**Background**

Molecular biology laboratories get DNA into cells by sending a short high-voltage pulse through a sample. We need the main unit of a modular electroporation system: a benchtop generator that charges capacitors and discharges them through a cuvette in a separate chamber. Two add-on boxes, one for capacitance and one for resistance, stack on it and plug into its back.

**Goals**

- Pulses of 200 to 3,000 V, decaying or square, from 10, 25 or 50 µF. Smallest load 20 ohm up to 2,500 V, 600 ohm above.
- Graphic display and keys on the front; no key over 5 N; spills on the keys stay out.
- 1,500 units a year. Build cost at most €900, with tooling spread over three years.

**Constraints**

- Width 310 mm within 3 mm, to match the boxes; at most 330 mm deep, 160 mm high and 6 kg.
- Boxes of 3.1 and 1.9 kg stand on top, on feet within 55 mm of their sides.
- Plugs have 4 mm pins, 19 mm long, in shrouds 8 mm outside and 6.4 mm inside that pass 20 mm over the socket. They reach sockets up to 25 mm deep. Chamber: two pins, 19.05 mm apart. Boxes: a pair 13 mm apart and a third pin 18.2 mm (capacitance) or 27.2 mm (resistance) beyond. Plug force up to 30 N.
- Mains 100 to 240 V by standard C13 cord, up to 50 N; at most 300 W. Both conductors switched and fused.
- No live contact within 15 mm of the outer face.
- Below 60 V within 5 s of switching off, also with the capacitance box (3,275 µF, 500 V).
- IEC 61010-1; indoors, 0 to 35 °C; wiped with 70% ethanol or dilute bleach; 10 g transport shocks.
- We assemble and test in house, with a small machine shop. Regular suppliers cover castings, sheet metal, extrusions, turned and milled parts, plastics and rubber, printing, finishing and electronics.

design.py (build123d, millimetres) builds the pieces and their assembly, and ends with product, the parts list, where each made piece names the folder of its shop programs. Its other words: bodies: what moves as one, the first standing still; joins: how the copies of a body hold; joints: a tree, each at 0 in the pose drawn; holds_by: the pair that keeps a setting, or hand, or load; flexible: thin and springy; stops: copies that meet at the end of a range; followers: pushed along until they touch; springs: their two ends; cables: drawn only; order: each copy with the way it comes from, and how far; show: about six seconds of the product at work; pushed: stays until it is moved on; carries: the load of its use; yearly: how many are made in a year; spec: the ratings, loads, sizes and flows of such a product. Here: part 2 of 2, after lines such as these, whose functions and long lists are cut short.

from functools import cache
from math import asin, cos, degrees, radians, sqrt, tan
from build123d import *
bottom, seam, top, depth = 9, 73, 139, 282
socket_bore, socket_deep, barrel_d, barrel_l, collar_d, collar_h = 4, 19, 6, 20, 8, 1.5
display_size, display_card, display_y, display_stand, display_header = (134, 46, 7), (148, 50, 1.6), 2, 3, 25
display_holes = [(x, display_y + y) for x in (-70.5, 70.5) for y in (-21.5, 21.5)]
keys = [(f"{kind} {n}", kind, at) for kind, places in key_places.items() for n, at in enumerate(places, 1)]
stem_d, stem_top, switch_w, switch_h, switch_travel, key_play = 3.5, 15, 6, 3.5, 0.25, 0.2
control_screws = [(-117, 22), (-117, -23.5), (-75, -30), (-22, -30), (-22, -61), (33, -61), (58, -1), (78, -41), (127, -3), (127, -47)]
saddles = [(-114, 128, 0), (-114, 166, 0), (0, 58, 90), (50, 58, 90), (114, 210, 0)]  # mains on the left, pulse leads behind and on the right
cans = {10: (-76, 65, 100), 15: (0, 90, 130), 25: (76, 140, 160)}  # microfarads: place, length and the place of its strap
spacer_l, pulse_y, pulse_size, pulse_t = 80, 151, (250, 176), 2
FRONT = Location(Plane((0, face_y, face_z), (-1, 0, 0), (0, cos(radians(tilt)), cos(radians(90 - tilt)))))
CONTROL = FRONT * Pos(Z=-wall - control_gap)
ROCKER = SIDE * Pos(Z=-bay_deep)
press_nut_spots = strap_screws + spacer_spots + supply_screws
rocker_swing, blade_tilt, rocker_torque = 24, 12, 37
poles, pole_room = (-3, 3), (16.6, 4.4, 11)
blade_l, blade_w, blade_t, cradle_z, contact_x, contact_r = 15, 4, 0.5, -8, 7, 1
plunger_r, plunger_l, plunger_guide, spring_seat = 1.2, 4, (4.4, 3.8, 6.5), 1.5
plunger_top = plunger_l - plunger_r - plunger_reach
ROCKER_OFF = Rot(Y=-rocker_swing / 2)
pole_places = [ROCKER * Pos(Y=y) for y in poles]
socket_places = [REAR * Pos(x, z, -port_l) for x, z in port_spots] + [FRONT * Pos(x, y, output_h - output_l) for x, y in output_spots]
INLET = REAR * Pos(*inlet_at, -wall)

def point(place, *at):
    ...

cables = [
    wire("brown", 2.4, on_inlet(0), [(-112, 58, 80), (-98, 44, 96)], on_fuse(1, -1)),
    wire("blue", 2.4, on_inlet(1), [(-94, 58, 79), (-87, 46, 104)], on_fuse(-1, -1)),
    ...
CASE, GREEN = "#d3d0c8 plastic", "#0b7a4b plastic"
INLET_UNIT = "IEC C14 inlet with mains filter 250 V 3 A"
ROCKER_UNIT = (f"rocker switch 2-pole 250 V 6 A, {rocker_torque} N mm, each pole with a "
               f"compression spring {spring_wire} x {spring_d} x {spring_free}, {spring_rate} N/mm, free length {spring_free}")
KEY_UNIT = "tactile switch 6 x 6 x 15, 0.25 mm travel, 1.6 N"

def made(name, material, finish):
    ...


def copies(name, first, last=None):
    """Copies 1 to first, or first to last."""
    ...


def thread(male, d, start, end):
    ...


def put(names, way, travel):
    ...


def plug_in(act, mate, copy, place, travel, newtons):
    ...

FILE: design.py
def key_press(name):
    """The finger presses the switch's plunger through the foil."""
    n, at = next((n, at) for n, (key, _, at) in enumerate(keys, 1) if key == name)
    return {"act": "key press", "joint": f"press {name}", "from": 0, "to": switch_travel, "grip": f"Key plunger-{n}", "at": point(CONTROL * at, 0, 0, stem_top),
            "hold": "Lower shell-1", "by": ["embossed foil", "snap dome of the bought switch"], "source": "worked",
            "curve": [[0, 1], [0.12, 3.2], [0.2, 2.8], [switch_travel, 4]]}


FEET = [f"{end} {side} foot" for end in ("Rear", "Front") for side in ("left", "right")]
CANS = dict(zip(("Small capacitor", "Middle capacitor", "Large capacitor"), cans))
POLES = dict(enumerate(pole_places, 1))
POLE_PARTS = [f"{name}-{n}" for name in ("Rocker spring", "Rocker plunger", "Contact blade", "Blade cradle", "Fixed contact") for n in POLES]
ABOVE, BELOW, BEHIND, AHEAD = (0, 0, 1), (0, 0, -1), (0, -1, 0), (0, 1, 0)
OUT = tuple(Plane(FRONT).z_dir)
IN = tuple(-Plane(FRONT).z_dir)

product = {
    "name": "Modular electroporator, main unit",
    "yearly": 1500,
    "pieces": {
        **{k: v for name in ("Lower shell", "Upper shell", "Rear panel", "Bezel") for k, v in made(name, "PC-ABS V0", CASE).items()},
        **{k: v for name in FEET for k, v in made(name, "TPE", GREEN).items()},
        "Keypad": {"folder": "keypad", "material": "PET", "finish": "#c6c3ba plastic", "flexible": True},
        **made("Label", "PET", "#e6e8ea plastic"),
        **made("Display window", "PC", "clear"),
        **made("Infrared window", "PC", "#1a1014 plastic"),
        **made("Capacitor pad", "rubber EPDM", "black rubber"),
        **made("Chassis", "galvanised steel DX51D", "zinc steel"),
        **made("Strap", "galvanised steel DX51D", "zinc steel"),
        **made("Control board", "FR4", "green plastic"),
        **made("Pulse board", "FR4", "green plastic"),
        **made("Socket", "brass C360", "nickel"),
        "Foot washer": {"bought": "ISO7089 M4"},
        "Foot screw": {"bought": "TAPPING 3.5x13"},
        "Insert": {"bought": "INSERT M4x8"},
        "Case screw": {"bought": "ISO7045 M4x10"},
        "Panel screw": {"bought": "ISO7045 M4x10", "finish": "blackened steel"},
        "Inlet screw": {"bought": "TAPPING 2.9x9.5"},
        "Control screw": {"bought": "TAPPING 2.9x9.5"},
        "Chassis screw": {"bought": "TAPPING 3.5x9.5"},
        "Supply screw": {"bought": "ISO7045 M4x8"},
        "Display screw": {"bought": "ISO7045 M3x6"},
        "Fuse block screw": {"bought": "TAPPING 2.9x9.5"},
        "Strap screw": {"bought": "ISO7045 M4x8"},
        "Board screw": {"bought": "ISO7045 M4x10"},
        "Terminal nut": {"bought": "ISO4032 M4"},
        "Press nut": {"bought": "CLINCH M4"},
        "Lock washer": {"bought": "DIN137 M4"},
        "Earth stud": {"bought": "STUD M4x10"},
        # Each bought unit is named by the material of its outside
        "Ring terminal": {"bought": "crimp ring terminal M4", "material": "copper", "finish": "tin", "grams": 1},
        "Wire saddle": {"bought": "snap-in wire saddle 9 x 9 for a 4.8 hole", "material": "PA6 V0", "finish": "white plastic", "grams": 0.5},
        "Spacer": {"bought": "nylon hexagon spacer M4 x 80, male-female", "material": "PA6", "finish": "white plastic", "grams": 5,
                   "threads": [thread(True, 4, (0, 0, 0), (0, 0, -6)), thread(False, 4, (0, 0, spacer_l), (0, 0, spacer_l - 10))]},
        "Mains inlet": {"bought": INLET_UNIT, "material": "PA6 V0", "finish": "#0c0c0c plastic", "grams": 40},
        "Inlet pin": {"bought": INLET_UNIT, "material": "brass C260", "finish": "nickel", "grams": 2},
        "Mains switch": {"bought": ROCKER_UNIT, "material": "PA6 V0", "finish": "black plastic", "grams": 5},
        "Rocker": {"bought": ROCKER_UNIT, "material": "PA6 V0", "finish": "black plastic", "grams": 1},
        "Rocker spring": {"bought": ROCKER_UNIT, "material": "spring steel", "finish": "steel", "grams": 0.04},
        "Rocker plunger": {"bought": ROCKER_UNIT, "material": "PA6 V0", "finish": "white plastic", "grams": 0.02},  # its nose is greased
        **{name: {"bought": ROCKER_UNIT, "material": "brass C260", "finish": "silver", "grams": grams}
           for name, grams in (("Contact blade", 0.25), ("Blade cradle", 0.5), ("Fixed contact", 0.4))},
        "Key switch": {"bought": KEY_UNIT, "material": "PA6", "finish": "black plastic", "grams": 0.3},
        "Key plunger": {"bought": KEY_UNIT, "material": "PA6", "finish": "grey plastic", "grams": 0.1},
        "Display": {"bought": "graphic LCD module 240 x 64 with LED backlight 5 V 0.5 W", "material": "glass", "finish": "#6f8f68 plastic", "grams": 90,
                    "threads": [thread(False, 3, (x, y, 0), (x, y, display_stand + display_card[2])) for x, y in display_holes]},
        "Power supply": {"bought": "enclosed power supply 100-240 V to 12 V 120 W", "material": "aluminium 5052-H32", "finish": "aluminium", "grams": 330},
        "Fuse block": {"bought": "twin fuse holder 5 x 20, 250 V", "material": "PA6 V0", "finish": "black plastic", "grams": 8},
        "Fuse": {"bought": "fuse 5 x 20 T2.5 A 250 V", "material": "glass", "finish": "white plastic", "grams": 1},
        **{name: {"bought": f"film pulse capacitor {uf} uF 3600 V, aluminium can with built-in bleeder", "material": "aluminium 5052-H32", "finish": "aluminium",
                  "grams": round(3.75 * cans[uf][1])} for name, uf in CANS.items()},
    },
    "bodies": {"case": ["Lower shell-1"], "rocker": ["Rocker-1"], **{f"plunger {n}": [f"Key plunger-{n}"] for n in range(1, len(keys) + 1)},
               **{f"{name.lower()} {n}": [f"{name}-{n}"] for name in ("Rocker plunger", "Contact blade") for n in POLES}},
    "joins": [
        *[[c, "Upper shell-1", "press"] for c in copies("Insert", 4)],  # all six inserts are melted in
        *[[c, "Lower shell-1", "press"] for c in copies("Insert", 5, 6)],
        *[[c, "Rear panel-1", "press"] for c in copies("Socket", 6)],
        *[[c, "Bezel-1", "press"] for c in copies("Socket", 7, 9)],
        *[[c, "Chassis-1", "press"] for c in copies("Press nut", len(press_nut_spots)) + copies("Earth stud", 2)],  # self-clinching
        *[[c, "Control board-1", "solder"] for c in copies("Key switch", len(keys)) + ["Display-1"]],
        *[[c, "Chassis-1", "snap"] for c in copies("Wire saddle", len(saddles))],
        *[[c, "Fuse block-1", "snap"] for c in copies("Fuse", 2)],
        # Pads, label, windows and keypad stick by adhesive film
        *[[pad, other, "glue"] for pad, can in zip(copies("Capacitor pad", 3), CANS) for other in ("Chassis-1", f"{can}-1")],
        ["Label-1", "Rear panel-1", "glue"], ["Display window-1", "Bezel-1", "glue"], ["Infrared window-1", "Bezel-1", "glue"],
        *[["Keypad-1", other, "glue"] for other in ("Bezel-1", "Display window-1", "Infrared window-1")],
        ["Mains switch-1", "Lower shell-1", "snap"],
    ],
    "joints": [
        {"name": "mains", "type": "hinge", "on": "case", "moves": "rocker", "at": point(ROCKER, 0, 0, 0), "axis": tuple(Plane(ROCKER).y_dir),
         "range": [0, rocker_swing], "holds_by": ["Rocker plunger-1", "Contact blade-1"]},
        *[{"name": f"contact {n}", "type": "hinge", "on": "case", "moves": f"contact blade {n}", "at": point(at, 0, 0, cradle_z),
           "axis": tuple(-Plane(at).y_dir), "range": [0, 2 * blade_tilt]} for n, at in POLES.items()],
        *[{"name": f"click {n}", "type": "slide", "on": "rocker", "moves": f"rocker plunger {n}", "at": point(at * ROCKER_OFF, 0, 0, plunger_top),
           "axis": tuple(Plane(at * ROCKER_OFF).z_dir), "range": [0, 0.5]} for n, at in POLES.items()],
        *[{"name": f"press {name}", "type": "slide", "on": "case", "moves": f"plunger {n}", "at": point(CONTROL * at, 0, 0, switch_h), "axis": IN,
           "range": [0, switch_travel]} for n, (name, _, at) in enumerate(keys, 1)],
    ],
    "stops": [
        *[{"joint": "mains", "at": at, "between": ["Rocker-1", "Mains switch-1"]} for at in (0, rocker_swing)],
        *[{"joint": f"contact {n}", "at": at, "between": [f"Contact blade-{n}", f"{rest}-{n}"]}
          for n in POLES for at, rest in ((0, "Blade cradle"), (2 * blade_tilt, "Fixed contact"))],
        *[{"joint": f"press {name}", "at": at, "between": [f"Key plunger-{n}", f"Key switch-{n}"]}
          for n, (name, _, _) in enumerate(keys, 1) for at in (0, switch_travel)],
    ],
    "followers": [
        *[{"joint": f"contact {n}", "between": [f"Contact blade-{n}", "Rocker-1"], "pushed": True} for n in POLES],
        *[{"joint": f"click {n}", "between": [f"Rocker plunger-{n}", f"Contact blade-{n}"], "toward": -1} for n in POLES],
    ],
    "springs": [{"copy": f"Rocker spring-{n}", "from": ["rocker", point(at * ROCKER_OFF, 0, 0, spring_seat)],
                 "to": [f"rocker plunger {n}", point(at * ROCKER_OFF, 0, 0, plunger_top)]} for n, at in POLES.items()],
    "cables": cables,
    "order": [
        {"put": ["Lower shell-1"]},
        put(copies("Insert", 5, 6), BEHIND, 20),
        put([f"{name}-1" for name in FEET], BELOW, 30),
        put(copies("Foot washer", 4), BELOW, 15),
        put(copies("Foot screw", 4), BELOW, 25),
        put(["Mains switch-1", "Rocker-1"] + POLE_PARTS, tuple(Plane(ROCKER).z_dir), 30),
        {"group": "tray", "steps": [
            {"put": ["Chassis-1"]},
            put(copies("Press nut", len(press_nut_spots)) + copies("Earth stud", 2), BELOW, 15),
            put(["Power supply-1"] + copies("Ring terminal", 2) + copies("Capacitor pad", 3) + copies("Wire saddle", len(saddles)), ABOVE, 20),
            put(copies("Supply screw", 4) + copies("Lock washer", 2), ABOVE, 50),
            put(copies("Terminal nut", 2) + [f"{name}-1" for name in CANS], ABOVE, 50),
            put(copies("Strap", 3), ABOVE, 70),
            put(copies("Strap screw", 6) + copies("Spacer", 6), ABOVE, 80)]},
        put("@tray", ABOVE, 110),
        put(copies("Chassis screw", 6), ABOVE, 110),
        {"group": "controls", "steps": [
            {"put": ["Control board-1"]},
            put(copies("Key switch", len(keys)) + copies("Key plunger", len(keys)) + ["Display-1"], OUT, 20),
            put(copies("Display screw", 4), IN, 15)]},
        {"group": "front", "steps": [
            {"put": ["Bezel-1"]},
            put(["Display window-1", "Infrared window-1"] + copies("Socket", 7, 9), OUT, 60),
            put("Keypad-1", OUT, 10),
            put("@controls", IN, 70),
            put(copies("Control screw", len(control_screws)), IN, 50)]},
        put("@front", ABOVE, 120),
        {"group": "back", "steps": [
            {"put": ["Rear panel-1"]},
            put(["Label-1"] + copies("Socket", 6), BEHIND, 60),
            put(["Mains inlet-1", "Fuse block-1"] + copies("Inlet pin", 3), AHEAD, 70),
            put(copies("Inlet screw", 2) + copies("Fuse block screw", 2), AHEAD, 60),
            put(copies("Fuse", 2), AHEAD, 60)]},
        put("@back", ABOVE, 130),
        put(copies("Panel screw", 2), BEHIND, 20),
        put("Pulse board-1", ABOVE, 40),
        put(copies("Board screw", 6), ABOVE, 40),
        {"group": "cover", "steps": [{"put": ["Upper shell-1"]}, put(copies("Insert", 4), BELOW, 50)]},
        put("@cover", ABOVE, 80),
        put(copies("Case screw", 4), BELOW, 125),
    ],
    "show": [
        {"move": {"mains": rocker_swing}, "seconds": 0.8}, {"light": True, "seconds": 0.8},
        *[{"move": {f"press {name}": to}, "seconds": 0.4} for name in ("Menu key 1", "Digit key 2", "Digit key 5", "Enter key 1", "Pulse key 1") for to in (switch_travel, 0)],
    ],
    "carries": [{"on": ["Upper shell-1"], "newtons": 50}],  # both modules, stacked
    "spec": {
        "size": [310, 300, 140], "volts": 230, "watts": 240, "ip": 20,  # the rating; charging draws about 75 W
        "mates": [["Socket-1", "4 mm socket"], ["Socket-7", "4 mm socket"]],  # the contacts' size
        "wetted": [], "meets": ["ethanol", "bleach"], "range_c": [0, 35],
        "work": [{"drive": "press Pulse key 1", "by": "finger", "out": "press Pulse key 1", "travel": switch_travel, "newtons": 3}],
        "loads": [{"on": copy, "newtons": newtons, "way": way} for copy, newtons, ways in
                  [("Socket-2", 30, (BEHIND, AHEAD)), ("Mains inlet-1", 50, (BEHIND, AHEAD)), ("Socket-7", 20, (OUT, IN))] for way in ways],
        "acts": [
            {"act": "stack a module", "mate": "capacitance extender, 3.1 kg", "from": 0, "to": 20, "at": (0, depth / 2, top), "hold": "Upper shell-1",
             "by": ["weight of the module"], "curve": [[0, -30], [19, -30], [20, 0]], "source": "worked"},
            plug_in("push in module plug", "three-pin module plug, shrouded 4 mm", "Socket-2", socket_places[1] * Pos(Z=collar_h + barrel_l), socket_deep, 20),
            plug_in("push in chamber plug", "two-pin chamber plug, shrouded 4 mm", "Socket-7", socket_places[6] * Pos(Z=collar_h + barrel_l), socket_deep, 14),
            plug_in("push in mains cord", "IEC C13 connector", "Mains inlet-1", INLET, 17, 35),
            {"act": "switch on", "joint": "mains", "from": 0, "to": rocker_swing, "grip": "Rocker-1", "at": point(ROCKER * ROCKER_OFF, 5, 0, 2.9),
             "hold": "Lower shell-1", "source": "worked",
             "by": copies("Rocker spring", len(poles)) + [[f"Rocker plunger-{n}", f"Contact blade-{n}"] for n in POLES],
             "curve": [[0, rocker_torque], [8, 30], [16, -12], [rocker_swing - 0.2, -19], [rocker_swing, rocker_torque]]},  # N mm: 7 N on the raised half
            key_press("Digit key 5"), key_press("Pulse key 1"),
        ],
    },
}
